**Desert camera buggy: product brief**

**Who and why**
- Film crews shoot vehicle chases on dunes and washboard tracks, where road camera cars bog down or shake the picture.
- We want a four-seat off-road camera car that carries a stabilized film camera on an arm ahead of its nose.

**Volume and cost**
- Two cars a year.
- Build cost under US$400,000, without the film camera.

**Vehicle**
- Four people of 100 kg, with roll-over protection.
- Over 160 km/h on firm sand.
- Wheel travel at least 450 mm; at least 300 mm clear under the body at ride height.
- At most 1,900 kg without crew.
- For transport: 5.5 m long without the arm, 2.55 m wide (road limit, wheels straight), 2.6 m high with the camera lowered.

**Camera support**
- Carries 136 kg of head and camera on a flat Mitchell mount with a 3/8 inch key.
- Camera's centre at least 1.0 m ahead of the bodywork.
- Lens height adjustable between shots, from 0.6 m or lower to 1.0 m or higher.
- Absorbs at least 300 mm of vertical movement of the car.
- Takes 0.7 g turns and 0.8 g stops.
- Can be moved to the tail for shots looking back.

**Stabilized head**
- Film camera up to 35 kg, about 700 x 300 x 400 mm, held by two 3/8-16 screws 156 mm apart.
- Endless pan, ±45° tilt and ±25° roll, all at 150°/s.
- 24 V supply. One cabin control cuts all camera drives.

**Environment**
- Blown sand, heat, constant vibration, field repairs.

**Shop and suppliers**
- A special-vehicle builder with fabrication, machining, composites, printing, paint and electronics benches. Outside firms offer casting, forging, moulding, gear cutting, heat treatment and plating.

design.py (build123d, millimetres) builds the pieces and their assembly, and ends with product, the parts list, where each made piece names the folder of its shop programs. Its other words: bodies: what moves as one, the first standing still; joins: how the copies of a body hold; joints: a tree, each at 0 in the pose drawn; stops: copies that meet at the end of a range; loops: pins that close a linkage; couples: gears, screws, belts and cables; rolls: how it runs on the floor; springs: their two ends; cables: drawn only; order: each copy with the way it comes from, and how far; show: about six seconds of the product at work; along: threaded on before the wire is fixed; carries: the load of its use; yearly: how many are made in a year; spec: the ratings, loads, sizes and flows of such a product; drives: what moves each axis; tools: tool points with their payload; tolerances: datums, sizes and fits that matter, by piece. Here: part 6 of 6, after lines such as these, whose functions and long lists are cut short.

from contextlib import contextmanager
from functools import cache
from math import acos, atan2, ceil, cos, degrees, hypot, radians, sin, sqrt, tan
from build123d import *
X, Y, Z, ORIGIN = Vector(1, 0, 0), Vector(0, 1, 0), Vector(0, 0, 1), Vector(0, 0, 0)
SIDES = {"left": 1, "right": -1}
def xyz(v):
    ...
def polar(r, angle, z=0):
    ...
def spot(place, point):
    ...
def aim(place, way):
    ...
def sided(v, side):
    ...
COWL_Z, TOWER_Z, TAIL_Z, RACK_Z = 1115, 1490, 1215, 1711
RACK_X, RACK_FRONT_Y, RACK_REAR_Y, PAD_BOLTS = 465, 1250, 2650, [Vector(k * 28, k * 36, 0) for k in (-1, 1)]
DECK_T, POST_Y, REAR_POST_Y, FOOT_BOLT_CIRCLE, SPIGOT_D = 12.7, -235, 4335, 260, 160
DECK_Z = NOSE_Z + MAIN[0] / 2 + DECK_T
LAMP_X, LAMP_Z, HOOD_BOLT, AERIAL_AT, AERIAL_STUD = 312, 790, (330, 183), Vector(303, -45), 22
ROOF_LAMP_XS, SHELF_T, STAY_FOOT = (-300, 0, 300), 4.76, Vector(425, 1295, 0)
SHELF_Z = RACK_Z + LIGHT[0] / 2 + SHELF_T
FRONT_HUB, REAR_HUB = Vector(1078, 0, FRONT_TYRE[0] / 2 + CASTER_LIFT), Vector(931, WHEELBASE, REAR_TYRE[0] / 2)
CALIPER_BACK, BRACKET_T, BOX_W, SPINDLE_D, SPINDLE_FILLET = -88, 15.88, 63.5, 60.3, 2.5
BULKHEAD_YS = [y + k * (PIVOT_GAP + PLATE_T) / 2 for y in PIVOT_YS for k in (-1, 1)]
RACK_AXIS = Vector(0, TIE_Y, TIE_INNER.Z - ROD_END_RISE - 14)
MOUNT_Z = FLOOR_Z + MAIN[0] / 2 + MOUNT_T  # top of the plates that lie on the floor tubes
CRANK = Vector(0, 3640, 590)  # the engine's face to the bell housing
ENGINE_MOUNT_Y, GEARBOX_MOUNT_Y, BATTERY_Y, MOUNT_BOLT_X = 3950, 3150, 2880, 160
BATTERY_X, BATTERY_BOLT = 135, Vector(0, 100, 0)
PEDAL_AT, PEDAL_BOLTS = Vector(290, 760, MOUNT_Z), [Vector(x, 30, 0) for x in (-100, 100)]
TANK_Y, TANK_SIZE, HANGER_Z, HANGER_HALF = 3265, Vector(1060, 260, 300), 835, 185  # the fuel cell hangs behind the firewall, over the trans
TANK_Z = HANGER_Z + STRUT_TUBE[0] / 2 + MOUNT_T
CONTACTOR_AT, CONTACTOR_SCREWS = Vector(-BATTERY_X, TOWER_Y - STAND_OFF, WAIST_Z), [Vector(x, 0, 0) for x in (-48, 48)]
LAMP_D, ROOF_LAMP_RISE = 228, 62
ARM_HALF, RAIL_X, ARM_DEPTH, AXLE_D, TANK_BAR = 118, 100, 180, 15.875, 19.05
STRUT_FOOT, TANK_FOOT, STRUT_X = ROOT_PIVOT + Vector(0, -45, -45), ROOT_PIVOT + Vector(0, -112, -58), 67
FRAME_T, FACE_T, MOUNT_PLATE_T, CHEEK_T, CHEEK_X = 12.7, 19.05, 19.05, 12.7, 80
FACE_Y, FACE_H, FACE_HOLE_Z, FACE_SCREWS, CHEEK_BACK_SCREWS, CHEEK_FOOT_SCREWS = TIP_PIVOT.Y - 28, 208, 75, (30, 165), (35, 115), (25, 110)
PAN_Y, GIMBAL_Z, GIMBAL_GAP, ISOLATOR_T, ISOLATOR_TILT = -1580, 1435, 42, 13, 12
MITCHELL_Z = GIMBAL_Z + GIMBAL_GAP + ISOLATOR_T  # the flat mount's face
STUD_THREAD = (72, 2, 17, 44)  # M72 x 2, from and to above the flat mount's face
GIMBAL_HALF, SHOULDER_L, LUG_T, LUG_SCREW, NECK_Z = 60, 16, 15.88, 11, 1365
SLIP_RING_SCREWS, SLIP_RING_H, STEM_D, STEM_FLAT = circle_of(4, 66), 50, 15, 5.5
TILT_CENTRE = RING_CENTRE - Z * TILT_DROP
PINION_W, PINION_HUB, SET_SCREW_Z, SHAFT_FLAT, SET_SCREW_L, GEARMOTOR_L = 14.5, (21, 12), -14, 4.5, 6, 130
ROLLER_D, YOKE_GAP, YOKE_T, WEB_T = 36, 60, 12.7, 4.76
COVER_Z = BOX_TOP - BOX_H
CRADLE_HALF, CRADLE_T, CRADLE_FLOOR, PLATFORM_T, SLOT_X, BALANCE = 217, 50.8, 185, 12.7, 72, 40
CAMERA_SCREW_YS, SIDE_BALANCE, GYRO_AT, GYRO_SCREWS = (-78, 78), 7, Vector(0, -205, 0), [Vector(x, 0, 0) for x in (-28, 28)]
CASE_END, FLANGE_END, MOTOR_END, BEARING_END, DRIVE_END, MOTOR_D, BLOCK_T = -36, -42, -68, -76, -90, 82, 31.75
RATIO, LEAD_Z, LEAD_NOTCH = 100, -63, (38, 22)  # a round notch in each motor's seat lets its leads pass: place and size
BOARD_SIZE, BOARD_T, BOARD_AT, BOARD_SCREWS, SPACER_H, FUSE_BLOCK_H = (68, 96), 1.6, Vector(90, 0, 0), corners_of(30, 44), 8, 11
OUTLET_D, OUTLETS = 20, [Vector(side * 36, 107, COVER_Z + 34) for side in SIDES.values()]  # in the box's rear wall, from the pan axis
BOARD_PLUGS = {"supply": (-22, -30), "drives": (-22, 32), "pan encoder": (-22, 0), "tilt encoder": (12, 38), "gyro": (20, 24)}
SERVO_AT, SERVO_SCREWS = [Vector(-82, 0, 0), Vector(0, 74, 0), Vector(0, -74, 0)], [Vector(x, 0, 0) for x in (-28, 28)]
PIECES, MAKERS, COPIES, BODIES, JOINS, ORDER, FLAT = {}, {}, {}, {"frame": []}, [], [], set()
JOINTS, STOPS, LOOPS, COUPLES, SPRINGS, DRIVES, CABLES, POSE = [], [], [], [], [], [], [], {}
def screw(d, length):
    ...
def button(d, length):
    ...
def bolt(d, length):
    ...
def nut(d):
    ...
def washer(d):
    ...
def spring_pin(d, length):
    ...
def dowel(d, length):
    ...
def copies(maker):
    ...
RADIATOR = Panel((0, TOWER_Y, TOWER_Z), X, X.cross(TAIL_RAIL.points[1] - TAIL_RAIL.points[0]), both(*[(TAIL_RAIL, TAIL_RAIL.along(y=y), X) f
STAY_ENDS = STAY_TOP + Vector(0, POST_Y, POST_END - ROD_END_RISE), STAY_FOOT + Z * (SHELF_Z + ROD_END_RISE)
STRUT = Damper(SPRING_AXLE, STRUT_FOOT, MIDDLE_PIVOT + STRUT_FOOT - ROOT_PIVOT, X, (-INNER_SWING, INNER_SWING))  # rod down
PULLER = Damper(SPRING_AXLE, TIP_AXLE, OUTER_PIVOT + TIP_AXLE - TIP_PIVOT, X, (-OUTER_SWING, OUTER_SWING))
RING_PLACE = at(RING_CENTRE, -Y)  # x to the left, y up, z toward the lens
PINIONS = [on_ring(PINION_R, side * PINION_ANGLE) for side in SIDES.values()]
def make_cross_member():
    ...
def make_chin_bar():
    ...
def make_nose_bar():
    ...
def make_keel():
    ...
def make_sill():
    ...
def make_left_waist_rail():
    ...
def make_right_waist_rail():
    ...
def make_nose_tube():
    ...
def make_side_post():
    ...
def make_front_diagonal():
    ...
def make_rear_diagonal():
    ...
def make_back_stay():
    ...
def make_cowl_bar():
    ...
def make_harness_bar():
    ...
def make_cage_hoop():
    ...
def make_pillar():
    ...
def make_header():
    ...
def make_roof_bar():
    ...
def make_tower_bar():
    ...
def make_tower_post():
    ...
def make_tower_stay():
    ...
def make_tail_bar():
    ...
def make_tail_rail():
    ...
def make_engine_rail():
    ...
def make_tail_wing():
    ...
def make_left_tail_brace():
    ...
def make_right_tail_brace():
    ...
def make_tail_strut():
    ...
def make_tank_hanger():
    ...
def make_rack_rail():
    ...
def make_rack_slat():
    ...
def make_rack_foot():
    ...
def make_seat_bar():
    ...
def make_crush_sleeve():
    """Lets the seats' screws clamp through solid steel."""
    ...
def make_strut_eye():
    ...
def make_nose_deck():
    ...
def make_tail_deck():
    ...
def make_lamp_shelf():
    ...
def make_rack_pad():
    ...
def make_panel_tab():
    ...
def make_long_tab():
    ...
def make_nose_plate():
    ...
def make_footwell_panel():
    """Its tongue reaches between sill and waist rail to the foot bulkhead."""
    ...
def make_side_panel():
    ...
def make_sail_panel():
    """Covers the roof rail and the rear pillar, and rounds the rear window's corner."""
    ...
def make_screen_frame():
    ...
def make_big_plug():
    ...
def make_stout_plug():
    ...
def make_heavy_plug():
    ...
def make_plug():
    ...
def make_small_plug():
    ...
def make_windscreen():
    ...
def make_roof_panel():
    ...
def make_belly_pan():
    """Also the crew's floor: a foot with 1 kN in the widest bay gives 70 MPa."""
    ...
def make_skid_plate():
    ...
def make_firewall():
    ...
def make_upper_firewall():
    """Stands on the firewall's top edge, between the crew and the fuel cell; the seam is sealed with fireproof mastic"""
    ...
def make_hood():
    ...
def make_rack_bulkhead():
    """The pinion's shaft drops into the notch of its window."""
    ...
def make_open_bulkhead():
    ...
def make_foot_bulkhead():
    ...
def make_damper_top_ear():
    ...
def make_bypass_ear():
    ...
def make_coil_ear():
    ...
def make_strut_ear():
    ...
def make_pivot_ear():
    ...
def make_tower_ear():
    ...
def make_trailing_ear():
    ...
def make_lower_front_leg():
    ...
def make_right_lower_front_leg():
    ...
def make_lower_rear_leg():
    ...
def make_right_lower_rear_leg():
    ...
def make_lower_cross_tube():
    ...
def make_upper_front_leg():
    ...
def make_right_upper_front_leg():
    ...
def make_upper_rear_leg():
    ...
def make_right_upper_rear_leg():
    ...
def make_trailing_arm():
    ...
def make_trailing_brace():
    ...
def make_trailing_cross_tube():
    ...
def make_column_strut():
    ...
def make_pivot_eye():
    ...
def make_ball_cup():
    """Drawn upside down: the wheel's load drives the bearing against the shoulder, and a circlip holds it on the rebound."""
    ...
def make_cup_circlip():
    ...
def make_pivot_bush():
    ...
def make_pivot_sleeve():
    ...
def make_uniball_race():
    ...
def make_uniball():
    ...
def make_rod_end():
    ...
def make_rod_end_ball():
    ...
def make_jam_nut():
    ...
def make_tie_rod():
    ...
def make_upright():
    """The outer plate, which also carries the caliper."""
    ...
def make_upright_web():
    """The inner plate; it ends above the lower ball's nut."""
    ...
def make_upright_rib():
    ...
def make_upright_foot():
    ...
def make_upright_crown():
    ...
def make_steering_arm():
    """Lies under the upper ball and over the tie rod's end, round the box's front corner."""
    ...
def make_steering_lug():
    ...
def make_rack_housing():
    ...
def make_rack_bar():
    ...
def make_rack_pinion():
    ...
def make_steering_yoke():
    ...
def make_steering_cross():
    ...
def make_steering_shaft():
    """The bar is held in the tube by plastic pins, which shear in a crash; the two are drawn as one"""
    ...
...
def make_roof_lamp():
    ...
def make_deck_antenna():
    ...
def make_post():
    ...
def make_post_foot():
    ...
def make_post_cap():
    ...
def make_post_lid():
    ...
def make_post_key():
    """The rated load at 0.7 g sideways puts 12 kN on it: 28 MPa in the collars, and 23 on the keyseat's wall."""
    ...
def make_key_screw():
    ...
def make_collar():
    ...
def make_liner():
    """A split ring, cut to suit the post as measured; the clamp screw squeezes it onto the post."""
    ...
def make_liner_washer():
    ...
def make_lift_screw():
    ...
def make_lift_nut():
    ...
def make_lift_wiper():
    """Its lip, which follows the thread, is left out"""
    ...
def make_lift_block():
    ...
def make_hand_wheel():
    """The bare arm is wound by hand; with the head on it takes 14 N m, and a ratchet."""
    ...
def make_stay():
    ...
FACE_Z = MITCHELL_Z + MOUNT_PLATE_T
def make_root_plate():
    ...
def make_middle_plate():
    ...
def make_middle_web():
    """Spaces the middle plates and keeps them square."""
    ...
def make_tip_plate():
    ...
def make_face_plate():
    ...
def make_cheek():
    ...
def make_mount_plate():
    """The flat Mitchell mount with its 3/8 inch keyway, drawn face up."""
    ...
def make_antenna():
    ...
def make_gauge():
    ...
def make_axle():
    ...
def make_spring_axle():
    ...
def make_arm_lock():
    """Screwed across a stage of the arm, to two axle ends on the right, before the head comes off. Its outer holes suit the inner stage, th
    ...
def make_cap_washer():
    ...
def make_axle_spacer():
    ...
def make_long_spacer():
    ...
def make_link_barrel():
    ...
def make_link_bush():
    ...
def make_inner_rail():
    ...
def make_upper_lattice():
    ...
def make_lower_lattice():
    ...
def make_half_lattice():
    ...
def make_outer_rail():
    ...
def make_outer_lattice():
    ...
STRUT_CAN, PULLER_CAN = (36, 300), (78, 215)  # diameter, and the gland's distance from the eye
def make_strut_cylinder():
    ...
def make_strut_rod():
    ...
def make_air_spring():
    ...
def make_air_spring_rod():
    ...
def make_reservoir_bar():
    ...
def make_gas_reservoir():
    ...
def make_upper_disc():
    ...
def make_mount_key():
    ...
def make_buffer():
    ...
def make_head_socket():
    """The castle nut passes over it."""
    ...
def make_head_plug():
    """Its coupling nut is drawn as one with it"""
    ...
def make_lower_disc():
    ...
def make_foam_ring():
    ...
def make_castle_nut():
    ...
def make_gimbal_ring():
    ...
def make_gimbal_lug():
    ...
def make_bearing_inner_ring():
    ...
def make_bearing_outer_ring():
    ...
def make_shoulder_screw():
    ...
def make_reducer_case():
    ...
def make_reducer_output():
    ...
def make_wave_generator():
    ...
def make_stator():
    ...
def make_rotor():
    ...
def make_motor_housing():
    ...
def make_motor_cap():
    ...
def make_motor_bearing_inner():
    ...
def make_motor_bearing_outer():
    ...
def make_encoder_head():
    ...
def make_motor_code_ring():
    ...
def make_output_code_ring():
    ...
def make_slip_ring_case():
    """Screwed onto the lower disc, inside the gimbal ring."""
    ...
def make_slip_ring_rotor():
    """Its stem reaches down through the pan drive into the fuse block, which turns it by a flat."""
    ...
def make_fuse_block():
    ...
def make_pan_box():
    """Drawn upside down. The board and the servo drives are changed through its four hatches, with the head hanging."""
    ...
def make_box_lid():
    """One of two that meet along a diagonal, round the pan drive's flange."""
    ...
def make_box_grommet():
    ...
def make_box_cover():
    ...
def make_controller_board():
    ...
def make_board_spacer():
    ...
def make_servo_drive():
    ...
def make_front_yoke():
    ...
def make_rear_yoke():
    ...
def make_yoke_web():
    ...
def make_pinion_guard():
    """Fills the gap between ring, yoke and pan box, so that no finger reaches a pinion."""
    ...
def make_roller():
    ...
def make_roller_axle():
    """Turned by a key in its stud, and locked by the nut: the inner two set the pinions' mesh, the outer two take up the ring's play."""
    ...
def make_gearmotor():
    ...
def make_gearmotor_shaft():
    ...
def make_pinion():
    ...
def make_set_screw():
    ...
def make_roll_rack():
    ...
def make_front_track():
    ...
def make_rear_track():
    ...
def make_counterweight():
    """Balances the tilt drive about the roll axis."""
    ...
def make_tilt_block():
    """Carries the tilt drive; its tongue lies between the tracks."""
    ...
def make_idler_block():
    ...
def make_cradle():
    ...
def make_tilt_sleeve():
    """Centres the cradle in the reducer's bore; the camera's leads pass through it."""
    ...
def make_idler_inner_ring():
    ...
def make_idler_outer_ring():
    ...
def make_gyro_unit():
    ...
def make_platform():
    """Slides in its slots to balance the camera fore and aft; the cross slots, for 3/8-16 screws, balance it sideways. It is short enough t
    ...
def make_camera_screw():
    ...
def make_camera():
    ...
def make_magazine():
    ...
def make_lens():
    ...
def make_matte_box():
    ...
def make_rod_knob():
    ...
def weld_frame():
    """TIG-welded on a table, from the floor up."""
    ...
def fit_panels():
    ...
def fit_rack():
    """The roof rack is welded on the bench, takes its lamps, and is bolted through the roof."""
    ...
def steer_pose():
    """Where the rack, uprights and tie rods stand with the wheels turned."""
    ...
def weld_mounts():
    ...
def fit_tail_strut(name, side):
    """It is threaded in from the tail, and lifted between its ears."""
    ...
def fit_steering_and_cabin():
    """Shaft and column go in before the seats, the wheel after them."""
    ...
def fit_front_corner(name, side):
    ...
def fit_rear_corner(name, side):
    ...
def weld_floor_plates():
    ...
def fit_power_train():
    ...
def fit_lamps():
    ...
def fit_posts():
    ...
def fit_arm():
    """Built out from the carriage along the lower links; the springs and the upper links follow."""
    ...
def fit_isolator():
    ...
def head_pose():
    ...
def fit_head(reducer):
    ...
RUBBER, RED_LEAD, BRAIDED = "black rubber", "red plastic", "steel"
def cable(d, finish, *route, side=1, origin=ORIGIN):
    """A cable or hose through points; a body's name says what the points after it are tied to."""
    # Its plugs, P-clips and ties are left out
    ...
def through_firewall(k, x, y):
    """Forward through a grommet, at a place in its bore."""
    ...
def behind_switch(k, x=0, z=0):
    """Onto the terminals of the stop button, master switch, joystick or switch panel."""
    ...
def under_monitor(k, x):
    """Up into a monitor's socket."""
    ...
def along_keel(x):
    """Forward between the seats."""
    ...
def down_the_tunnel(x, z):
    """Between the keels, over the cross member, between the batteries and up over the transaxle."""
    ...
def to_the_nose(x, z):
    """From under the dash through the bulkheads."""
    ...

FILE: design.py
def run_car_cables():
    """Looms, brake lines and hoses of the car."""
    post, top, pump = MOUNT_Z + 202, MOUNT_Z + 250, Vector(-120, TANK_Y + TANK_SIZE.Y / 2, TANK_Z + 60)
    cable(11, RED_LEAD, (220, 2935, post), (220, 2935, top), (150, 2910, 735), *through_firewall(0, 6, 3), *along_keel(79), (190, 1040, 600), (215, 890, 880), *behind_switch(1, 3, -5))
    cable(11, RED_LEAD, *behind_switch(1, -5, 4)[::-1], (195, 880, 885), (175, 1040, 605), *along_keel(66)[::-1], *through_firewall(0, -6, 3)[::-1], (64, 3050, 730), (130, 3450, 760), (180, 3590, 770), (180, CRANK.Y, 770))
    cable(11, RUBBER, (50, 2935, post), (50, 2935, top), (40, 2990, 725), (30, 3070, 730), (30, 3095, 705), (30, 3095, CRANK.Z + 85))
    cable(11, RED_LEAD, *behind_switch(1, 5, 5)[::-1], (172, 915, 910), *behind_switch(3, 5, 5))
    for k, (x, finish) in enumerate(((-50, RED_LEAD), (-220, RUBBER))):
        terminal = CONTACTOR_AT + Vector(18 - 36 * k, 35, -35)
        cable(8, finish, (x, 2825, post), (x, 2825, post + 25), (-100 - 80 * k, 2920, 760), terminal - Z * 60, terminal)
    coil, charger = CONTACTOR_AT + Vector(38, 45, 0), Vector(-BATTERY_X, BATTERY_Y + 85, 560)
    cable(5, RUBBER, coil, coil + X * 20, coil + Vector(45, 0, -50), (-58, 2925, 780), *through_firewall(1, 7, -5), *along_keel(-58), (0, 1040, 610), (95, 900, 880), *behind_switch(0))
    cable(7, RUBBER, charger, charger + Y * 25, (-125, 3010, 630), (-85, 2930, 715), *through_firewall(1, -1, 1), *along_keel(-68), (20, 1040, 590), (120, 915, 790), *behind_switch(3, -5, -6))
    cable(5, RUBBER, pump, pump + Y * 25, pump + Vector(0, 30, -75), (-110, 3130, 820), (-85, 2930, 735), *through_firewall(1, -5, -8), *along_keel(-77), (40, 1040, 570), (160, 925, 790), *behind_switch(3, 7, -4))
    cable(8, RUBBER, *behind_switch(3, 0, -7)[::-1], (130, 900, 780), (20, 800, 560), (0, 800, 450), *down_the_tunnel(0, 14), (-95, 3590, 775), (-100, CRANK.Y, 775))
    cable(4, RUBBER, (-120, CRANK.Y, 775), (-120, 3590, 775), (-70, 3300, 715), (-30, 3215, 705), (-30, 3215, CRANK.Z + 85))
    cable(5, RUBBER, PEDAL_AT + Vector(-85, -10, 50), (150, 750, 478), (30, 790, 450), *down_the_tunnel(12, 14), (12, 3620, 880), (12, CRANK.Y + 40, 880))  # throttle
    cable(6, BRAIDED, PEDAL_AT + Vector(0, -134, 40), PEDAL_AT + Vector(0, -175, 40), (150, 560, 465), (10, 640, 450), (-12, 780, 425), *down_the_tunnel(-12, 14), (-5, 3580, 765), (0, 3590, CRANK.Z + 140))  # clutch
    cable(10, BRAIDED, pump + X * 60, pump + Vector(60, 50), (-30, 3610, 870), (-30, CRANK.Y + 40, 860))  # fuel
    vent = Vector(-450, TANK_Y, TANK_Z + TANK_SIZE.Z)  # it ends under the frame, away from batteries and exhaust
    cable(8, RUBBER, vent, vent + Z * 40, vent + Vector(-60, 0, 85), vent + Vector(-95, 0, 0), vent + Vector(-95, 0, -305), (-380, TANK_Y, 800), (-200, TANK_Y, 700), (-165, TANK_Y, 480), (-165, TANK_Y, 365))
    for name, side in SIDES.items():
        fan = lambda y, z: spot(RADIATOR.place, (140, y, z))
        cable(7, RUBBER, (40, 3760, CRANK.Z + 345), (40, 3755, 1000), (90, 3620, 1280), fan(520, 110), fan(360, 145), fan(310, 128), fan(310, 110), side=side)
        cable(38, RUBBER, spot(RADIATOR.place, (170, 510, -2)), spot(RADIATOR.place, (170, 510, -45)), (170, 3432, 1170), (170, 3450, 960), (170, 3560, 825), (170, CRANK.Y, 820), side=side)
        rack = [(50, BULKHEAD_YS[0] - 30, RACK_AXIS.Z - 26), (50, -126, 520), (30, -118, 450), (20, -105, 400), (9, -60, 392), (7, 400, 392)]
        cable(12, RUBBER, *rack, *down_the_tunnel(7, 0), (20, 3600, 760), (20, CRANK.Y, 760), side=side)  # steering oil, there and back
        lamp = [(150, -125, 800), (270, -112, LAMP_Z), (LAMP_X, -125, LAMP_Z), (LAMP_X, POST_Y + 85, LAMP_Z)]
        cable(5, RUBBER, *behind_switch(3, 3 * side, 0)[::-1], (100, 750, 860 + 5 * side), *to_the_nose(5 * side, 10), *[sided(p, side) for p in lamp])
        master = PEDAL_AT + Vector(56, -134, 40)
        front = [(120, 315, 790), (280, 315, 745), f"{name} upper wishbone", (420, 297, 660), (690, 262, 622), (790, 235, 555), f"{name} upright", (880, 145, 430), (950, 130, 405), (FRONT_HUB.X + CALIPER_BACK, 130, 405)]
        cable(6, BRAIDED, master, master - Y * 30, (200, 520 + 8 * side, 600), (-30, 450 + 8 * side, 760), *to_the_nose(7 * side, -9)[1:2], (-60 + 35 * side, 322, 768), *[p if isinstance(p, str) else sided(p, side) for p in front])
        master, k = PEDAL_AT + Vector(-56, -134, 40), side < 0
        rear = [(300, 2890, 700), (600, 2850, 540), f"{name} trailing arm", (740, 3000, 470), (745, 3400, 500), (760, 3510, 450), (800, 3530, 425), (REAR_HUB.X + CALIPER_BACK, 3530, 425)]
        cable(6, BRAIDED, master, master - Y * 25, (170, 590, 500), (110, 750, 520), (side * 92, 1100, 450), *along_keel(side * 92)[::-1], *through_firewall(k, 0, 10 if k else -8)[::-1], *[p if isinstance(p, str) else sided(p, side) for p in rear])
    backs = [Vector(x, RACK_FRONT_Y + 90, SHELF_Z + ROOF_LAMP_RISE) for x in ROOF_LAMP_XS]
    pillar = [(300, 900, 1072), (480, 940, 1052), (610, 1062, 1040), (645, 1182, 1190), (595, 1292, 1400), (625, 1312, 1450), (640, 1287, 1540), (600, 1282, 1660)]
    cable(5, RUBBER, *behind_switch(3, -3, 7)[::-1], (220, 925, 960), *pillar, (520, 1330, 1750), (380, 1385, 1790), backs[2] + Y * 25, backs[2])
    for a, b in zip(backs, backs[1:]):
        cable(5, RUBBER, a + X * 12, a + Vector(16, 25), (a + b) / 2 + Vector(0, 55, -40), b + Vector(-16, 25), b - X * 12)
    cable(5, RUBBER, *behind_switch(3, -7, 2)[::-1], (70, 945, 860), (40, 1000, 865), *under_monitor(2, 60))
    for k in (0, 1):
        a, b = under_monitor(k, 60), under_monitor(k + 1, -60)
        cable(6, RUBBER, *a[::-1], (a[0] + b[0]) / 2 - Z * 35, *b)
    cable(4, RUBBER, *behind_switch(2)[::-1], (100, 920, 960), (40, 990, 865), *under_monitor(2, 25))
    aerial = AERIAL_AT + Vector(0, POST_Y, DECK_Z - AERIAL_STUD)
    cable(3, RUBBER, *under_monitor(0, 0)[::-1], (-400, 900, 830), *to_the_nose(13, 2), (150, -160, 860), (250, -275, 888), aerial - Z * 25, aerial)


def to_the_plug(x, z):
    """Over the spring's axle and through the tip's face plate to the head's plug."""
    hole = FACE_Z + FACE_HOLE_Z
    return ["tip frame", (1.5 * x, FACE_Y + 30, hole + z + 2), (x, FACE_Y, hole + z), (x, FACE_Y - FACE_T, hole + z), (x / 2, PAN_Y + 70, hole + z - 13), (x / 2, PAN_Y + 40, hole + z - 13)]


def hank(x, pitch, y, z, r, turns=2):
    """Spare cable, coiled under the arm; it comes in downward at the back and leaves upward at the front."""
    return [Vector(x + pitch * k / 6, y, z) + (Y * r).rotate(Axis.X, -60 * k) for k in range(1, 6 * turns + 4)]


def run_rig_cables():
    """The head's supply comes over the roof and along the stay, its commands come up the post, and two video lines hang in loops from the nose."""
    on_stay = lambda f, x, z: STAY_ENDS[1] + (STAY_ENDS[0] - STAY_ENDS[1]) * f + Vector(x, 0, z)
    terminal = CONTACTOR_AT + Vector(0, 35, 35)
    roof = [terminal, terminal + Z * 70, (100, 2985, 1350), (400, 3005, 1430), (445, 3000, 1520), (475, 2820, 1605), *[(RACK_X + 24, y, RACK_Z) for y in (2640, 2540, 1500, 1400)], (490, 1310, 1785)]
    stay = [on_stay(0.06, 14, 24), on_stay(0.17, -4, 24), on_stay(0.27, -30, -4), on_stay(0.42, -8, -50), on_stay(0.58, 21, -3), on_stay(0.73, 14, 32), on_stay(0.88, 26, 4)]
    post = [(135, -40, 1930), (150, -70, 1700), (170, -60, 1380), (175, -130, 1240), (165, -230, 1290), "carriage", (152, -320, 1440), (146, -365, 1600)]
    arm = [(150, -440, 1690), "inner upper link", (122, -600, 1680), (122, -800, 1735), "middle frame", (156, -950, 1700), (165, -1060, 1500), *hank(160, -16, -1190, 1425, 72), (142, -1268, 1520), (125, -1275, 1600)]
    cable(13, RUBBER, *roof, *stay, *post, *arm, "tip frame", (60, -1305, 1610), *to_the_plug(6, 13))
    deck = [(200, -125, 850), (400, -130, 925), (395, -190, 975), (250, -255, 966), (170, -325, 975), (112, -345, 1040), (112, -363, 1130), (140, -363, 1290), "carriage", (150, -500, 1380)]
    arm = ["inner lower link", (135, -664, 1440), (122, -790, 1510), "middle frame", (150, -950, 1545), (135, -1130, 1600), "tip frame", (70, -1320, 1592)]
    cable(6, "#b9bcc2 plastic", *under_monitor(2, -25)[::-1], (-70, 950, 830), *to_the_nose(5, 0), *deck, *arm, *to_the_plug(18, 7))
    loops = (
        [(-250, -345, 885), (-250, -400, 895), (-220, -520, 970), (-160, -820, 1017), (-130, -930, 1073), (-100, -1020, 1160), (-60, -1045, 1300), "middle frame", (10, -1000, 1420), (15, -1025, 1475), (5, -1056, 1440)],
        [(-235, -345, 880), (-290, -400, 797), (-310, -605, 760), (-310, -815, 767), (-300, -900, 887), (-260, -955, 1170), "middle frame", (-170, -1075, 1480), (-155, -1190, 1610)],
    )
    loops[0].extend([*hank(0, -25, -1120, 1420, 62), (-130, -1190, 1490), (-145, -1215, 1600)])
    for k, (hanging, at_plug) in enumerate(zip(loops, ((-6, 19), (-14, 13)))):
        cable(7, RUBBER, *under_monitor(2 - k, 0)[::-1], (-55 - 170 * k, 920, 830), *to_the_nose(-4 - 8 * k, 0), (-150, -200, 865 - 10 * k), (-200, -305, 880 - 10 * k), *hanging, (-60 - 8 * k, -1285, 1640 - 8 * k), *to_the_plug(*at_plug))
    foot, plug = Vector(0, FACE_Y - FACE_T / 2, FACE_Z + FACE_H + 12), Vector(0, PAN_Y + 40, FACE_Z + FACE_HOLE_Z + 11)
    cable(3, RUBBER, "tip frame", foot - Y * 15, foot + Vector(0, -30, -5), foot + Vector(0, -40, -70), plug + Vector(0, 45, 6), plug)
    gauge, port = Vector(35, FACE_Y - FACE_T + 12, FACE_Z + FACE_H - 35), spot(PULLER.body_at, Z * 190) + X * (PULLER_CAN[0] / 2)
    cable(3, BRAIDED, "tip frame", gauge, gauge + Y * 8, gauge + Vector(6, 30, -18), gauge + Vector(25, 130, -20), "air spring", port + X * 25, port)
    for name, side in SIDES.items():  # the struts' oil hoses, and the safety lanyards
        can, head = Pos(STRUT_X, 0, 0) * STRUT.body_at * Pos(0, 0, 240), TANK_FOOT + Vector(20, -10, TANK_BAR / 2 + 200)
        up = aim(can, X) * (1 if aim(can, X).Z > 0 else -1)
        port = can.position + up * (STRUT_CAN[0] / 2)
        cable(10, BRAIDED, "carriage", head, head + Z * 12, head + Vector(12, -45, 35), f"{name} strut", port + up * 55 + Y * 20, port + up * 20, port, side=side)
        cable(4, BRAIDED, "tip frame", (CHEEK_X + CHEEK_T / 2, -1460, 1560), (120, -1465, 1555), (190, -1500, 1510), (222, -1560, 1450), "lower disc", (210, PAN_Y, 1422), (190, PAN_Y, 1420), side=side)
    socket, rings = MITCHELL_Z + STUD_THREAD[3] - 22, GIMBAL_Z - GIMBAL_GAP + SLIP_RING_H
    for start in (0, 120, 240):  # from the socket to the slip ring, each bundle in a slack half turn
        turns = [polar(r, start + angle, z) for r, angle, z in ((9, 0, socket), (10, 10, socket - 8), (15, 90, (socket + rings) / 2), (10, 170, rings + 8), (9, 180, rings))]
        cable(6, RUBBER, "tip frame", *turns[:3], "lower disc", *turns[3:], origin=Y * PAN_Y)


def run_head_cables():
    """Inside the pan box, and round the ring with slack for roll and tilt; points are from the pan axis."""
    lead = lambda d, *route: cable(d, RUBBER, "pan", *route, origin=Y * PAN_Y)
    board, floor = COVER_Z + SPACER_H + BOARD_T, COVER_Z + 5
    plug = lambda name: [BOARD_AT + Vector(*BOARD_PLUGS[name], board + z) for z in (22, 7)]
    servo = lambda k, x: [SERVO_AT[k] + Vector(x, -15, COVER_Z + z) for z in (36, 27)]
    outlet = lambda k, x, z: [OUTLETS[k] + Vector(x, y, z) for y in (-12, 0, 14)]
    lead(3, (24, -17, floor), (38, -20, floor), (49, -32, board + 14), (56, -34, board + 30), *plug("supply"))
    lead(5, (-24, -17, floor), (-38, -20, floor), (-51, -32, board + 12), (-58, -28, board + 32), *servo(0, 14))
    lead(5, (-14, 24, floor), (-22, 37, floor), (-40, 45, board + 10), (-32, 57, board + 34), *servo(1, -14))
    lead(5, (-14, -24, floor), (-22, -37, floor), (-40, -48, board + 8), (-32, -80, board + 33), *servo(2, -12))
    lead(3, *plug("drives")[::-1], (50, 45, board + 34), (28, 57, board + 36), *servo(1, 14))
    lead(3, *servo(1, -9)[::-1], (-40, 62, board + 39), (-85, 20, board + 37), *servo(0, -14))
    lead(3, *servo(0, -8)[::-1], (-70, -50, board + 38), (-30, -88, board + 39), *servo(2, -5))
    lead(4, *servo(0, 6)[::-1], (-66, -6, board + 37), (-52, 0, NECK_Z + LEAD_Z), (-MOTOR_D / 2 + 7, 0, NECK_Z + LEAD_Z))
    lead(3, (-MOTOR_D / 2, 0, NECK_Z - 82), (-52, 2, NECK_Z - 81), (-72, 6, board + 28), (-81, -6, board + 35), *servo(0, 0))
    lead(3, (MOTOR_D / 2, 0, NECK_Z - 82), (46, 0, NECK_Z - 80), (55, 0, board + 28), *plug("pan encoder"))
    for k, side in enumerate(SIDES.values()):
        motor = spot(RING_PLACE, PINIONS[k]) - Y * PAN_Y + Y * (YOKE_GAP / 2 + YOKE_T + GEARMOTOR_L)
        lead(4, *servo(1, 5 * side)[::-1], (side * 22, 76, board + 34), *outlet(k, 3.5 * side, 3), (side * 70, 205, 1275), motor + Y * 30, motor)
    tilt = TILT_CENTRE - Y * PAN_Y - X * CRADLE_HALF
    loop_of = lambda g: [(-70, 220 + g, 1295), (-190, 235 + g, 1200), (-300, 170 + g, 1050), (-345, 130 + g, 900)]
    round_motor = lambda r: [(40, -r, board + 38), (r, 0, board + 39), (40, r, board + 39), (-10, r + 16, board + 36)]
    lead(4, *servo(2, 12)[::-1], *round_motor(66), *outlet(1, 3, 3), *loop_of(0), "roll", *[tilt + Vector(LEAD_Z + x, y) for x, y in ((-45, 75), (-14, 46), (-3, 44), (0, 39), (0, 35))])
    lead(3, *servo(2, 4)[::-1], *round_motor(61), *outlet(1, 0, -0.5), *loop_of(24), "roll", tilt + Vector(-125, 70, 30), tilt + Vector(-108, 18, 16), tilt + Vector(DRIVE_END, 16, 16))
    lead(3, *plug("tilt encoder")[::-1], (70, 62, board + 30), (10, 90, board + 22), *outlet(1, 3, -3), *loop_of(8), "roll", tilt + Vector(-125, 70, 10), tilt + Vector(-108, 22), tilt + Vector(DRIVE_END, 20))
    shaft = lambda g: ["roll", tilt + Vector(-150, 70 + g, -10), tilt + Vector(-125, g), tilt + Vector(DRIVE_END, g), "tilt", tilt + Vector(0, g), tilt + Vector(LUG_T, g)]
    gyro = TILT_CENTRE - Y * PAN_Y + Vector(-22, CRADLE_T / 2 + 17, GYRO_AT.Y)
    lead(3, *plug("gyro")[::-1], (80, 52, board + 26), (10, 95, board + 17), *outlet(1, -1, -5), *loop_of(16), *shaft(2.5), tilt + Vector(40, 25, -20), tilt + Vector(30, 38, -110), gyro + Vector(-80, 0, 8), gyro - X * 20, gyro)
    camera = TILT_CENTRE - Y * PAN_Y + Vector(-112, -30, -50)
    lead(4, (-24, 17, floor), (-40, 22, floor), (-52, 52, floor + 4), *outlet(1, -4.5, -1.5), *loop_of(-8), *shaft(-2.5), tilt + Vector(45, -15, -10), "camera", camera - X * 25, camera)
    for route in (  # the camera's own leads, to its video tap and lens motor
        ((-42, 30, 200), (-62, 20, 205), (-80, -50, 215), (-70, -120, 150), (-65, -118, 48), (-65, -95, 40)),
        ((-42, 30, 160), (-60, 18, 165), (-45, -80, 185), (-20, -135, 125), (-20, -118, 60), (-20, -95, 50)),
        ((110, -150, -85), (130, -145, -80), (135, -90, 0), (112, -45, 30), (88, -40, 30)),
    ):
        cable(5, RUBBER, "camera", *route, origin=TILT_CENTRE)


def build_car():
    """The whole order of assembly."""
    steer_pose()
    head_pose()
    weld_frame()
    weld_mounts()
    weld_floor_plates()
    fit_steering_and_cabin()
    fit_power_train()
    for name, side in SIDES.items():
        fit_front_corner(name, side)
        fit_rear_corner(name, side)
        fit_tail_strut(name, side)
    fit_panels()
    fit_rack()
    fit_lamps()
    fit_posts()
    fit_arm()
    fit_head(fit_isolator())
    run_car_cables()
    run_rig_cables()
    run_head_cables()


build_car()

if __name__ == "__main__":
    assembly = Compound(children=[
        *copies(make_cross_member),  # Cross member
        *copies(make_keel),  # Keel
        *copies(make_seat_bar),  # Seat bar
        *copies(make_crush_sleeve),  # Crush sleeve
        *copies(make_sill),  # Sill
        *copies(make_side_post),  # Side post
        *copies(make_front_diagonal),  # Front diagonal
        *copies(make_rear_diagonal),  # Rear diagonal
        *copies(make_back_stay),  # Back stay
        *copies(make_rack_bulkhead),  # Rack bulkhead
        *copies(make_open_bulkhead),  # Open bulkhead
        *copies(make_foot_bulkhead),  # Foot bulkhead
        *copies(make_left_waist_rail),  # Left waist rail
        *copies(make_cowl_bar),  # Cowl bar
        *copies(make_harness_bar),  # Harness bar
        *copies(make_right_waist_rail),  # Right waist rail
        *copies(make_chin_bar),  # Chin bar
        *copies(make_nose_tube),  # Nose tube
        *copies(make_nose_bar),  # Nose bar
        *copies(make_cage_hoop),  # Cage hoop
        *copies(make_header),  # Header
        *copies(make_roof_bar),  # Roof bar
        *copies(make_pillar),  # Pillar
        *copies(make_tower_post),  # Tower post
        *copies(make_tower_stay),  # Tower stay
        *copies(make_tower_bar),  # Tower bar
        *copies(make_tail_rail),  # Tail rail
        *copies(make_engine_rail),  # Engine rail
        *copies(make_left_tail_brace),  # Left tail brace
        *copies(make_right_tail_brace),  # Right tail brace
        *copies(make_tail_wing),  # Tail wing
        *copies(make_tail_bar),  # Tail bar
        *copies(make_tank_hanger),  # Tank hanger
        *copies(make_tank_strap),  # Tank strap
        *copies(make_rack_pad),  # Rack pad
        *copies(make_nose_deck),  # Nose deck
        *copies(make_tail_deck),  # Tail deck
        *copies(make_panel_tab),  # Panel tab
        *copies(make_long_tab),  # Long tab
        *copies(make_damper_top_ear),  # Damper top ear
        *copies(make_pivot_ear),  # Pivot ear
        *copies(make_tower_ear),  # Tower ear
        *copies(make_strut_ear),  # Strut ear
        *copies(make_column_strut),  # Column strut
        *copies(make_column_sleeve),  # Column sleeve
        *copies(make_engine_mount),  # Engine mount
        *copies(make_battery_tray),  # Battery tray
        *copies(make_pedal_plate),  # Pedal plate
        *copies(make_rack_housing),  # Rack housing
        *copies(make_rack_bar),  # Rack bar
        *copies(make_rack_pinion),  # Rack pinion
        *copies(screw(10, 20)),  # Screw M10x20
        *copies(make_column_bush),  # Column bush
        *copies(make_steering_yoke),  # Steering yoke
        *copies(make_steering_cross),  # Steering cross
        *copies(make_steering_shaft),  # Steering shaft
        *copies(make_column),  # Column
        *copies(make_clamp_collar),  # Clamp collar
        *copies(make_upper_firewall),  # Upper firewall
        *copies(make_contactor),  # Contactor
        *copies(button(6, 12)),  # Button screw M6x12
        *copies(button(6, 8)),  # Button screw M6x8
        *copies(make_seat),  # Seat
        *copies(button(8, 50)),  # Button screw M8x50
        *copies(make_fuel_cell),  # Fuel cell
        *copies(screw(8, 25)),  # Screw M8x25
        *copies(make_starter_battery),  # Starter battery
        *copies(screw(8, 16)),  # Screw M8x16
        *copies(make_film_battery),  # Film battery
        *copies(make_firewall),  # Firewall
        *copies(make_firewall_grommet),  # Firewall grommet
        *copies(make_bulkhead_grommet),  # Bulkhead grommet
        *copies(make_pedal_box),  # Pedal box
        *copies(make_dash),  # Dash
        *copies(make_monitor),  # Monitor
        *copies(screw(4, 12)),  # Screw M4x12
        *copies(make_switch_panel),  # Switch panel
        *copies(make_stop_button),  # Stop button
        *copies(make_master_switch),  # Master switch
        *copies(make_joystick),  # Joystick
        *copies(make_steering_wheel),  # Steering wheel
        *copies(spring_pin(6, 35)),  # Pin 6x35
        *copies(spring_pin(6, 32)),  # Pin 6x32
        *copies(make_engine),  # Engine
        *copies(make_crankshaft),  # Crankshaft
        *copies(make_transaxle),  # Transaxle
        *copies(make_input_shaft),  # Input shaft
        *copies(make_output_shaft),  # Output shaft
        *copies(screw(10, 35)),  # Screw M10x35
        *copies(bolt(12, 30)),  # Bolt M12x30
        *copies(make_radiator),  # Radiator
        *copies(button(6, 10)),  # Button screw M6x10
        *copies(make_ball_cup),  # Ball cup
        *copies(make_lower_front_leg),  # Lower front leg
        *copies(make_lower_rear_leg),  # Lower rear leg
        *copies(make_pivot_eye),  # Pivot eye
        *copies(make_lower_cross_tube),  # Lower cross tube
        *copies(make_bypass_ear),  # Bypass ear
        *copies(make_coil_ear),  # Coil ear
        *copies(make_pivot_bush),  # Pivot bush
        *copies(make_pivot_sleeve),  # Pivot sleeve
        *copies(make_uniball_race),  # Uniball race
        *copies(make_uniball),  # Uniball
        *copies(make_cup_circlip),  # Cup circlip
        *copies(bolt(16, 110)),  # Bolt M16x110
        *copies(nut(16)),  # Lock nut M16
        *copies(make_front_damper_body),  # Front damper body
        *copies(make_front_damper_rod),  # Front damper rod
        *copies(make_front_spring),  # Front spring
        *copies(bolt(12, 60)),  # Bolt M12x60
        *copies(nut(12)),  # Lock nut M12
        *copies(bolt(12, 65)),  # Bolt M12x65
        *copies(make_front_bypass_body),  # Front bypass body
        *copies(make_front_bypass_rod),  # Front bypass rod
        *copies(make_upper_front_leg),  # Upper front leg
        *copies(make_upper_rear_leg),  # Upper rear leg
        *copies(make_tie_rod),  # Tie rod
        *copies(make_rod_end),  # Rod end
        *copies(make_rod_end_ball),  # Rod end ball
        *copies(make_jam_nut),  # Jam nut
        *copies(screw(12, 70)),  # Screw M12x70
        *copies(make_upright),  # Upright
        *copies(make_upright_foot),  # Upright foot
        *copies(make_upright_rib),  # Upright rib
        *copies(make_upright_web),  # Upright web
        *copies(make_steering_lug),  # Steering lug
        *copies(make_steering_arm),  # Steering arm
        *copies(make_upright_crown),  # Upright crown
        *copies(make_spindle),  # Spindle
        *copies(bolt(16, 130)),  # Bolt M16x130
        *copies(bolt(12, 85)),  # Bolt M12x85
        *copies(make_hub),  # Hub
        *copies(make_hub_cone),  # Hub cone
        *copies(make_hub_cup),  # Hub cup
        *copies(make_wheel_stud),  # Wheel stud
        *copies(make_brake_disc),  # Brake disc
        *copies(make_thrust_washer),  # Thrust washer
        *copies(make_tab_washer),  # Tab washer
        *copies(make_spindle_nut),  # Spindle nut
        *copies(make_caliper),  # Caliper
        *copies(screw(10, 30)),  # Screw M10x30

        *copies(make_hub_cap),  # Hub cap
        *copies(make_front_rim),  # Front rim
        *copies(make_front_tyre),  # Front tyre
        *copies(make_wheel_nut),  # Wheel nut
        *copies(make_trailing_arm),  # Trailing arm
        *copies(make_trailing_brace),  # Trailing brace
        *copies(make_trailing_cross_tube),  # Trailing cross tube
        *copies(make_big_plug),  # Big plug
        *copies(make_caliper_bracket),  # Caliper bracket
        *copies(make_trailing_ear),  # Trailing ear
        *copies(dowel(8, 24)),  # Dowel 8x24
        *copies(make_outer_cv_stub),  # Outer cv stub
        *copies(make_cv_cage),  # Cv cage
        *copies(make_shaft),  # Shaft
        *copies(make_shaft_sleeve),  # Shaft sleeve
        *copies(make_inner_cv_cup),  # Inner cv cup
        *copies(screw(8, 20)),  # Screw M8x20
        *copies(make_rear_damper_body),  # Rear damper body
        *copies(make_rear_damper_rod),  # Rear damper rod
        *copies(make_rear_spring),  # Rear spring
        *copies(make_rear_bypass_body),  # Rear bypass body
        *copies(make_rear_bypass_rod),  # Rear bypass rod
        *copies(make_drive_flange),  # Drive flange
        *copies(make_rear_rim),  # Rear rim
        *copies(make_rear_tyre),  # Rear tyre
        *copies(button(10, 20)),  # Button screw M10x20
        *copies(make_tail_strut),  # Tail strut
        *copies(make_strut_eye),  # Strut eye
        *copies(make_right_lower_front_leg),  # Right lower front leg
        *copies(make_right_lower_rear_leg),  # Right lower rear leg
        *copies(make_right_upper_front_leg),  # Right upper front leg
        *copies(make_right_upper_rear_leg),  # Right upper rear leg
        *copies(make_plug),  # Plug
        *copies(make_stout_plug),  # Stout plug
        *copies(make_heavy_plug),  # Heavy plug
        *copies(make_belly_pan),  # Belly pan
        *copies(make_skid_plate),  # Skid plate
        *copies(make_nose_plate),  # Nose plate
        *copies(make_footwell_panel),  # Footwell panel
        *copies(make_side_panel),  # Side panel
        *copies(make_sail_panel),  # Sail panel
        *copies(make_roof_panel),  # Roof panel
        *copies(make_screen_frame),  # Screen frame
        *copies(make_windscreen),  # Windscreen
        *copies(washer(6)),  # Washer M6
        *copies(button(6, 16)),  # Button screw M6x16
        *copies(make_hood),  # Hood
        *copies(make_rack_rail),  # Rack rail
        *copies(make_rack_slat),  # Rack slat
        *copies(make_rack_foot),  # Rack foot
        *copies(make_lamp_shelf),  # Lamp shelf
        *copies(make_small_plug),  # Small plug
        *copies(make_roof_lamp),  # Roof lamp
        *copies(bolt(8, 25)),  # Bolt M8x25
        *copies(nut(8)),  # Lock nut M8
        *copies(make_lamp_bowl),  # Lamp bowl
        *copies(make_lamp_rim),  # Lamp rim
        *copies(make_lamp_lens),  # Lamp lens
        *copies(button(10, 25)),  # Button screw M10x25
        *copies(make_deck_antenna),  # Deck antenna
        *copies(make_post_foot),  # Post foot
        *copies(make_post),  # Post
        *copies(make_post_key),  # Post key
        *copies(make_key_screw),  # Key screw
        *copies(washer(12)),  # Washer M12
        *copies(screw(12, 35)),  # Screw M12x35
        *copies(make_post_lid),  # Post lid
        *copies(screw(5, 16)),  # Screw M5x16
        *copies(make_arm_lock),  # Arm lock
        *copies(make_collar),  # Collar
        *copies(make_liner),  # Liner
        *copies(make_liner_washer),  # Liner washer
        *copies(make_post_cap),  # Post cap
        *copies(screw(5, 30)),  # Screw M5x30
        *copies(make_lift_block),  # Lift block
        *copies(make_lift_screw),  # Lift screw
        *copies(make_lift_nut),  # Lift nut
        *copies(make_lift_wiper),  # Lift wiper
        *copies(screw(5, 25)),  # Screw M5x25
        *copies(make_hand_wheel),  # Hand wheel
        *copies(make_stay),  # Stay
        *copies(screw(12, 65)),  # Screw M12x65
        *copies(make_root_plate),  # Root plate
        *copies(screw(8, 30)),  # Screw M8x30
        *copies(make_inner_rail),  # Inner rail
        *copies(make_lower_lattice),  # Lower lattice
        *copies(make_half_lattice),  # Half lattice
        *copies(make_link_barrel),  # Link barrel
        *copies(make_link_bush),  # Link bush
        *copies(make_axle),  # Axle
        *copies(make_cap_washer),  # Cap washer
        *copies(make_middle_web),  # Middle web
        *copies(make_middle_plate),  # Middle plate
        *copies(button(8, 30)),  # Button screw M8x30
        *copies(make_outer_rail),  # Outer rail
        *copies(make_outer_lattice),  # Outer lattice
        *copies(make_face_plate),  # Face plate
        *copies(make_cheek),  # Cheek
        *copies(button(8, 35)),  # Button screw M8x35
        *copies(make_mount_plate),  # Mount plate
        *copies(make_antenna),  # Antenna
        *copies(make_gauge),  # Gauge
        *copies(make_tip_plate),  # Tip plate
        *copies(make_strut_cylinder),  # Strut cylinder
        *copies(make_strut_rod),  # Strut rod
        *copies(make_air_spring),  # Air spring
        *copies(make_air_spring_rod),  # Air spring rod
        *copies(make_axle_spacer),  # Axle spacer
        *copies(make_long_spacer),  # Long spacer
        *copies(make_spring_axle),  # Spring axle
        *copies(make_reservoir_bar),  # Reservoir bar
        *copies(make_gas_reservoir),  # Gas reservoir
        *copies(button(10, 35)),  # Button screw M10x35
        *copies(button(10, 30)),  # Button screw M10x30
        *copies(make_upper_lattice),  # Upper lattice
        *copies(make_gimbal_ring),  # Gimbal ring
        *copies(make_gimbal_lug),  # Gimbal lug
        *copies(make_bearing_inner_ring),  # Bearing inner ring
        *copies(make_bearing_outer_ring),  # Bearing outer ring
        *copies(make_shoulder_screw),  # Shoulder screw
        *copies(make_upper_disc),  # Upper disc
        *copies(screw(6, 20)),  # Screw M6x20
        *copies(make_mount_key),  # Mount key
        *copies(make_buffer),  # Buffer
        *copies(make_foam_ring),  # Foam ring
        *copies(make_lower_disc),  # Lower disc
        *copies(make_reducer_case),  # Reducer case
        *copies(make_reducer_output),  # Reducer output
        *copies(make_wave_generator),  # Wave generator
        *copies(screw(6, 30)),  # Screw M6x30
        *copies(make_slip_ring_case),  # Slip ring case
        *copies(make_slip_ring_rotor),  # Slip ring rotor
        *copies(screw(6, 25)),  # Screw M6x25
        *copies(make_head_socket),  # Head socket
        *copies(screw(3, 10)),  # Screw M3x10
        *copies(make_castle_nut),  # Castle nut
        *copies(make_head_plug),  # Head plug
        *copies(make_rear_yoke),  # Rear yoke
        *copies(make_gearmotor),  # Gearmotor
        *copies(make_gearmotor_shaft),  # Gearmotor shaft
        *copies(screw(4, 20)),  # Screw M4x20
        *copies(make_rear_track),  # Rear track
        *copies(make_roll_rack),  # Roll rack
        *copies(make_tilt_block),  # Tilt block
        *copies(make_idler_block),  # Idler block
        *copies(make_pinion),  # Pinion
        *copies(make_set_screw),  # Set screw
        *copies(make_front_track),  # Front track
        *copies(dowel(6, 45)),  # Dowel 6x45
        *copies(make_counterweight),  # Counterweight
        *copies(screw(6, 50)),  # Screw M6x50
        *copies(button(6, 45)),  # Button screw M6x45
        *copies(screw(10, 16)),  # Screw M10x16
        *copies(make_pinion_guard),  # Pinion guard
        *copies(button(6, 25)),  # Button screw M6x25
        *copies(make_roller_axle),  # Roller axle
        *copies(make_roller),  # Roller
        *copies(make_front_yoke),  # Front yoke
        *copies(button(8, 25)),  # Button screw M8x25
        *copies(make_yoke_web),  # Yoke web
        *copies(make_motor_housing),  # Motor housing
        *copies(make_stator),  # Stator
        *copies(make_rotor),  # Rotor
        *copies(make_motor_cap),  # Motor cap
        *copies(make_motor_bearing_inner),  # Motor bearing inner
        *copies(make_motor_bearing_outer),  # Motor bearing outer
        *copies(make_motor_code_ring),  # Motor code ring
        *copies(make_output_code_ring),  # Output code ring
        *copies(make_encoder_head),  # Encoder head
        *copies(screw(3, 30)),  # Screw M3x30
        *copies(screw(5, 45)),  # Screw M5x45
        *copies(make_cradle),  # Cradle
        *copies(make_tilt_sleeve),  # Tilt sleeve
        *copies(make_idler_inner_ring),  # Idler inner ring
        *copies(make_idler_outer_ring),  # Idler outer ring
        *copies(make_gyro_unit),  # Gyro unit
        *copies(make_box_cover),  # Box cover
        *copies(make_servo_drive),  # Servo drive
        *copies(make_fuse_block),  # Fuse block
        *copies(make_board_spacer),  # Board spacer
        *copies(make_controller_board),  # Controller board
        *copies(screw(3, 16)),  # Screw M3x16
        *copies(make_pan_box),  # Pan box
        *copies(make_box_grommet),  # Box grommet
        *copies(make_box_lid),  # Box lid
        *copies(screw(4, 8)),  # Screw M4x8
        *copies(make_platform),  # Platform
        *copies(make_camera),  # Camera
        *copies(make_magazine),  # Magazine
        *copies(make_lens),  # Lens
        *copies(make_matte_box),  # Matte box
        *copies(make_rod_knob),  # Rod knob
        *copies(make_camera_screw),  # Camera screw
    ])

product = {
    "name": "Desert camera buggy with sprung arm and stabilized head",
    "yearly": 2,
    "pieces": PIECES,
    "bodies": BODIES,
    "joins": JOINS,
    "joints": JOINTS,
    "stops": STOPS,
    "loops": LOOPS,
    "couples": COUPLES,
    "springs": SPRINGS,
    "drives": DRIVES,
    "tools": [{"on": "Platform-1", "at": xyz(TILT_CENTRE), "payload_kg": 35}],
    "rolls": {"along": [0, -1, 0], "wheels": [[f"{name} {end} wheel", f"{end.capitalize()} tyre-{k + 1}"] for end in ("front", "rear") for k, name in enumerate(SIDES)], "driven_by": "left rear wheel"},  # both rear wheels drive
    "carries": [{"on": ["Mount plate-1"], "newtons": 1334}] + [{"on": [f"Seat-{k + 1}"], "newtons": 1000} for k in range(4)],
    "order": ORDER,
    # Dowel holes are drilled and reamed tight through the pieces as they stand screwed together and centred in a jig. The set is then marked and parted,
    # and the holes of all but the hub and the rear track are opened to a slip fit
    "tolerances": {"together": [["Hub", "Drive flange"], ["Front track", "Rear track"], *[[layer, face] for layer in ("Roll rack", "Tilt block", "Idler block") for face in ("Front track", "Rear track")]]},
    # Electrics
    # 12 V, 120 A: alternator and starter battery, earthed to the transaxle. Through a 250 A fuse and 11 mm cables, the master switch feeds the starter and the switch panel;
    #   its cut-out contacts stop ignition and alternator too. The panel's seven breakers feed the fuel pump (8 A), the ignition with the shift (15 A), the two radiator fans (25 A),
    #   the film battery's isolating charger (30 A), two nose lamps (17 A), three roof lamps (14 A), and three monitors with the joystick (4 A). The cable to each holds both its leads.
    # 24 V, 33 A and 53 A peak: film battery -> 60 A fuse -> two-pole contactor (100 A) -> roof, stay and arm -> plug, socket and slip ring (60 A a pole) -> fuse block ->
    #   three servo drives (20 A each), the camera (6 A, fused 8) and the controller board (1 A, fused 2).
    # The stop button breaks the contactor's coil, and so cuts all three drives. The roll gearmotors' brakes then close; pan and tilt are balanced, and have none.
    # 5 V, 0.5 A and 3.3 V, 0.2 A: made on the controller board, for the encoders, the gyro unit and the processor.
    # Pan motor (7 A, 14 A peak): servo drive 1. Both roll gearmotors (6 A, 9 A peak each) with their encoders and brakes: the two axes of servo drive 2. Tilt motor (7 A, 14 A peak): servo drive 3.
    # Pan and tilt encoders: each motor track has its own lead to its servo drive; the output tracks go to plugs J3 and J4. Gyro unit: J5, through the tilt shaft.
    # Plugs of unlike pin-out differ in series or pin count, and each data pair has a TVS array at its plug.
    # Drives: CAN and enable from J2, looped through all three. Joystick: CAN up the post and through the slip ring to J1. Video: two coax from the camera to the monitors.
    # Antenna of the lens motor's radio: coax to the head's plug, and on in the camera's cable. Deck antenna: coax to the tuner of the outer monitor.
    "cables": CABLES,
    "show": [
        {"move": {"lift screw": 10800, "pan": 12, "tilt": -10}, "seconds": 1},
        {"move": {"drive": 120, "steering": -130, "right front travel": 0.2, "pan": 55, "tilt": 15}, "seconds": 1.1},
        {"move": {"drive": 285, "left front travel": 14, "right front travel": 9, "inner float": -9, "outer float": -12, "isolator pitch": 6, "isolator lean": -5, "ring roll": 22, "pan": 80}, "seconds": 1},
        {"move": {"drive": 450, "steering": 110, "left front travel": 0.5, "right front travel": 0, "left rear travel": 10, "right rear travel": 10, "inner float": 9, "outer float": 12,
                  "isolator pitch": -6, "isolator lean": 5, "ring roll": -22, "pan": -30, "tilt": -35}, "seconds": 1.4},
        {"move": {"drive": 600, "steering": 0, "left front travel": 0, "left rear travel": 0, "right rear travel": 0, "inner float": 0, "outer float": 0, "isolator pitch": 0, "isolator lean": 0, "ring roll": 0, "pan": 0, "tilt": 0}, "seconds": 1.5},
    ],
    "spec": {"grams": 1650000, "volts": 24},
}
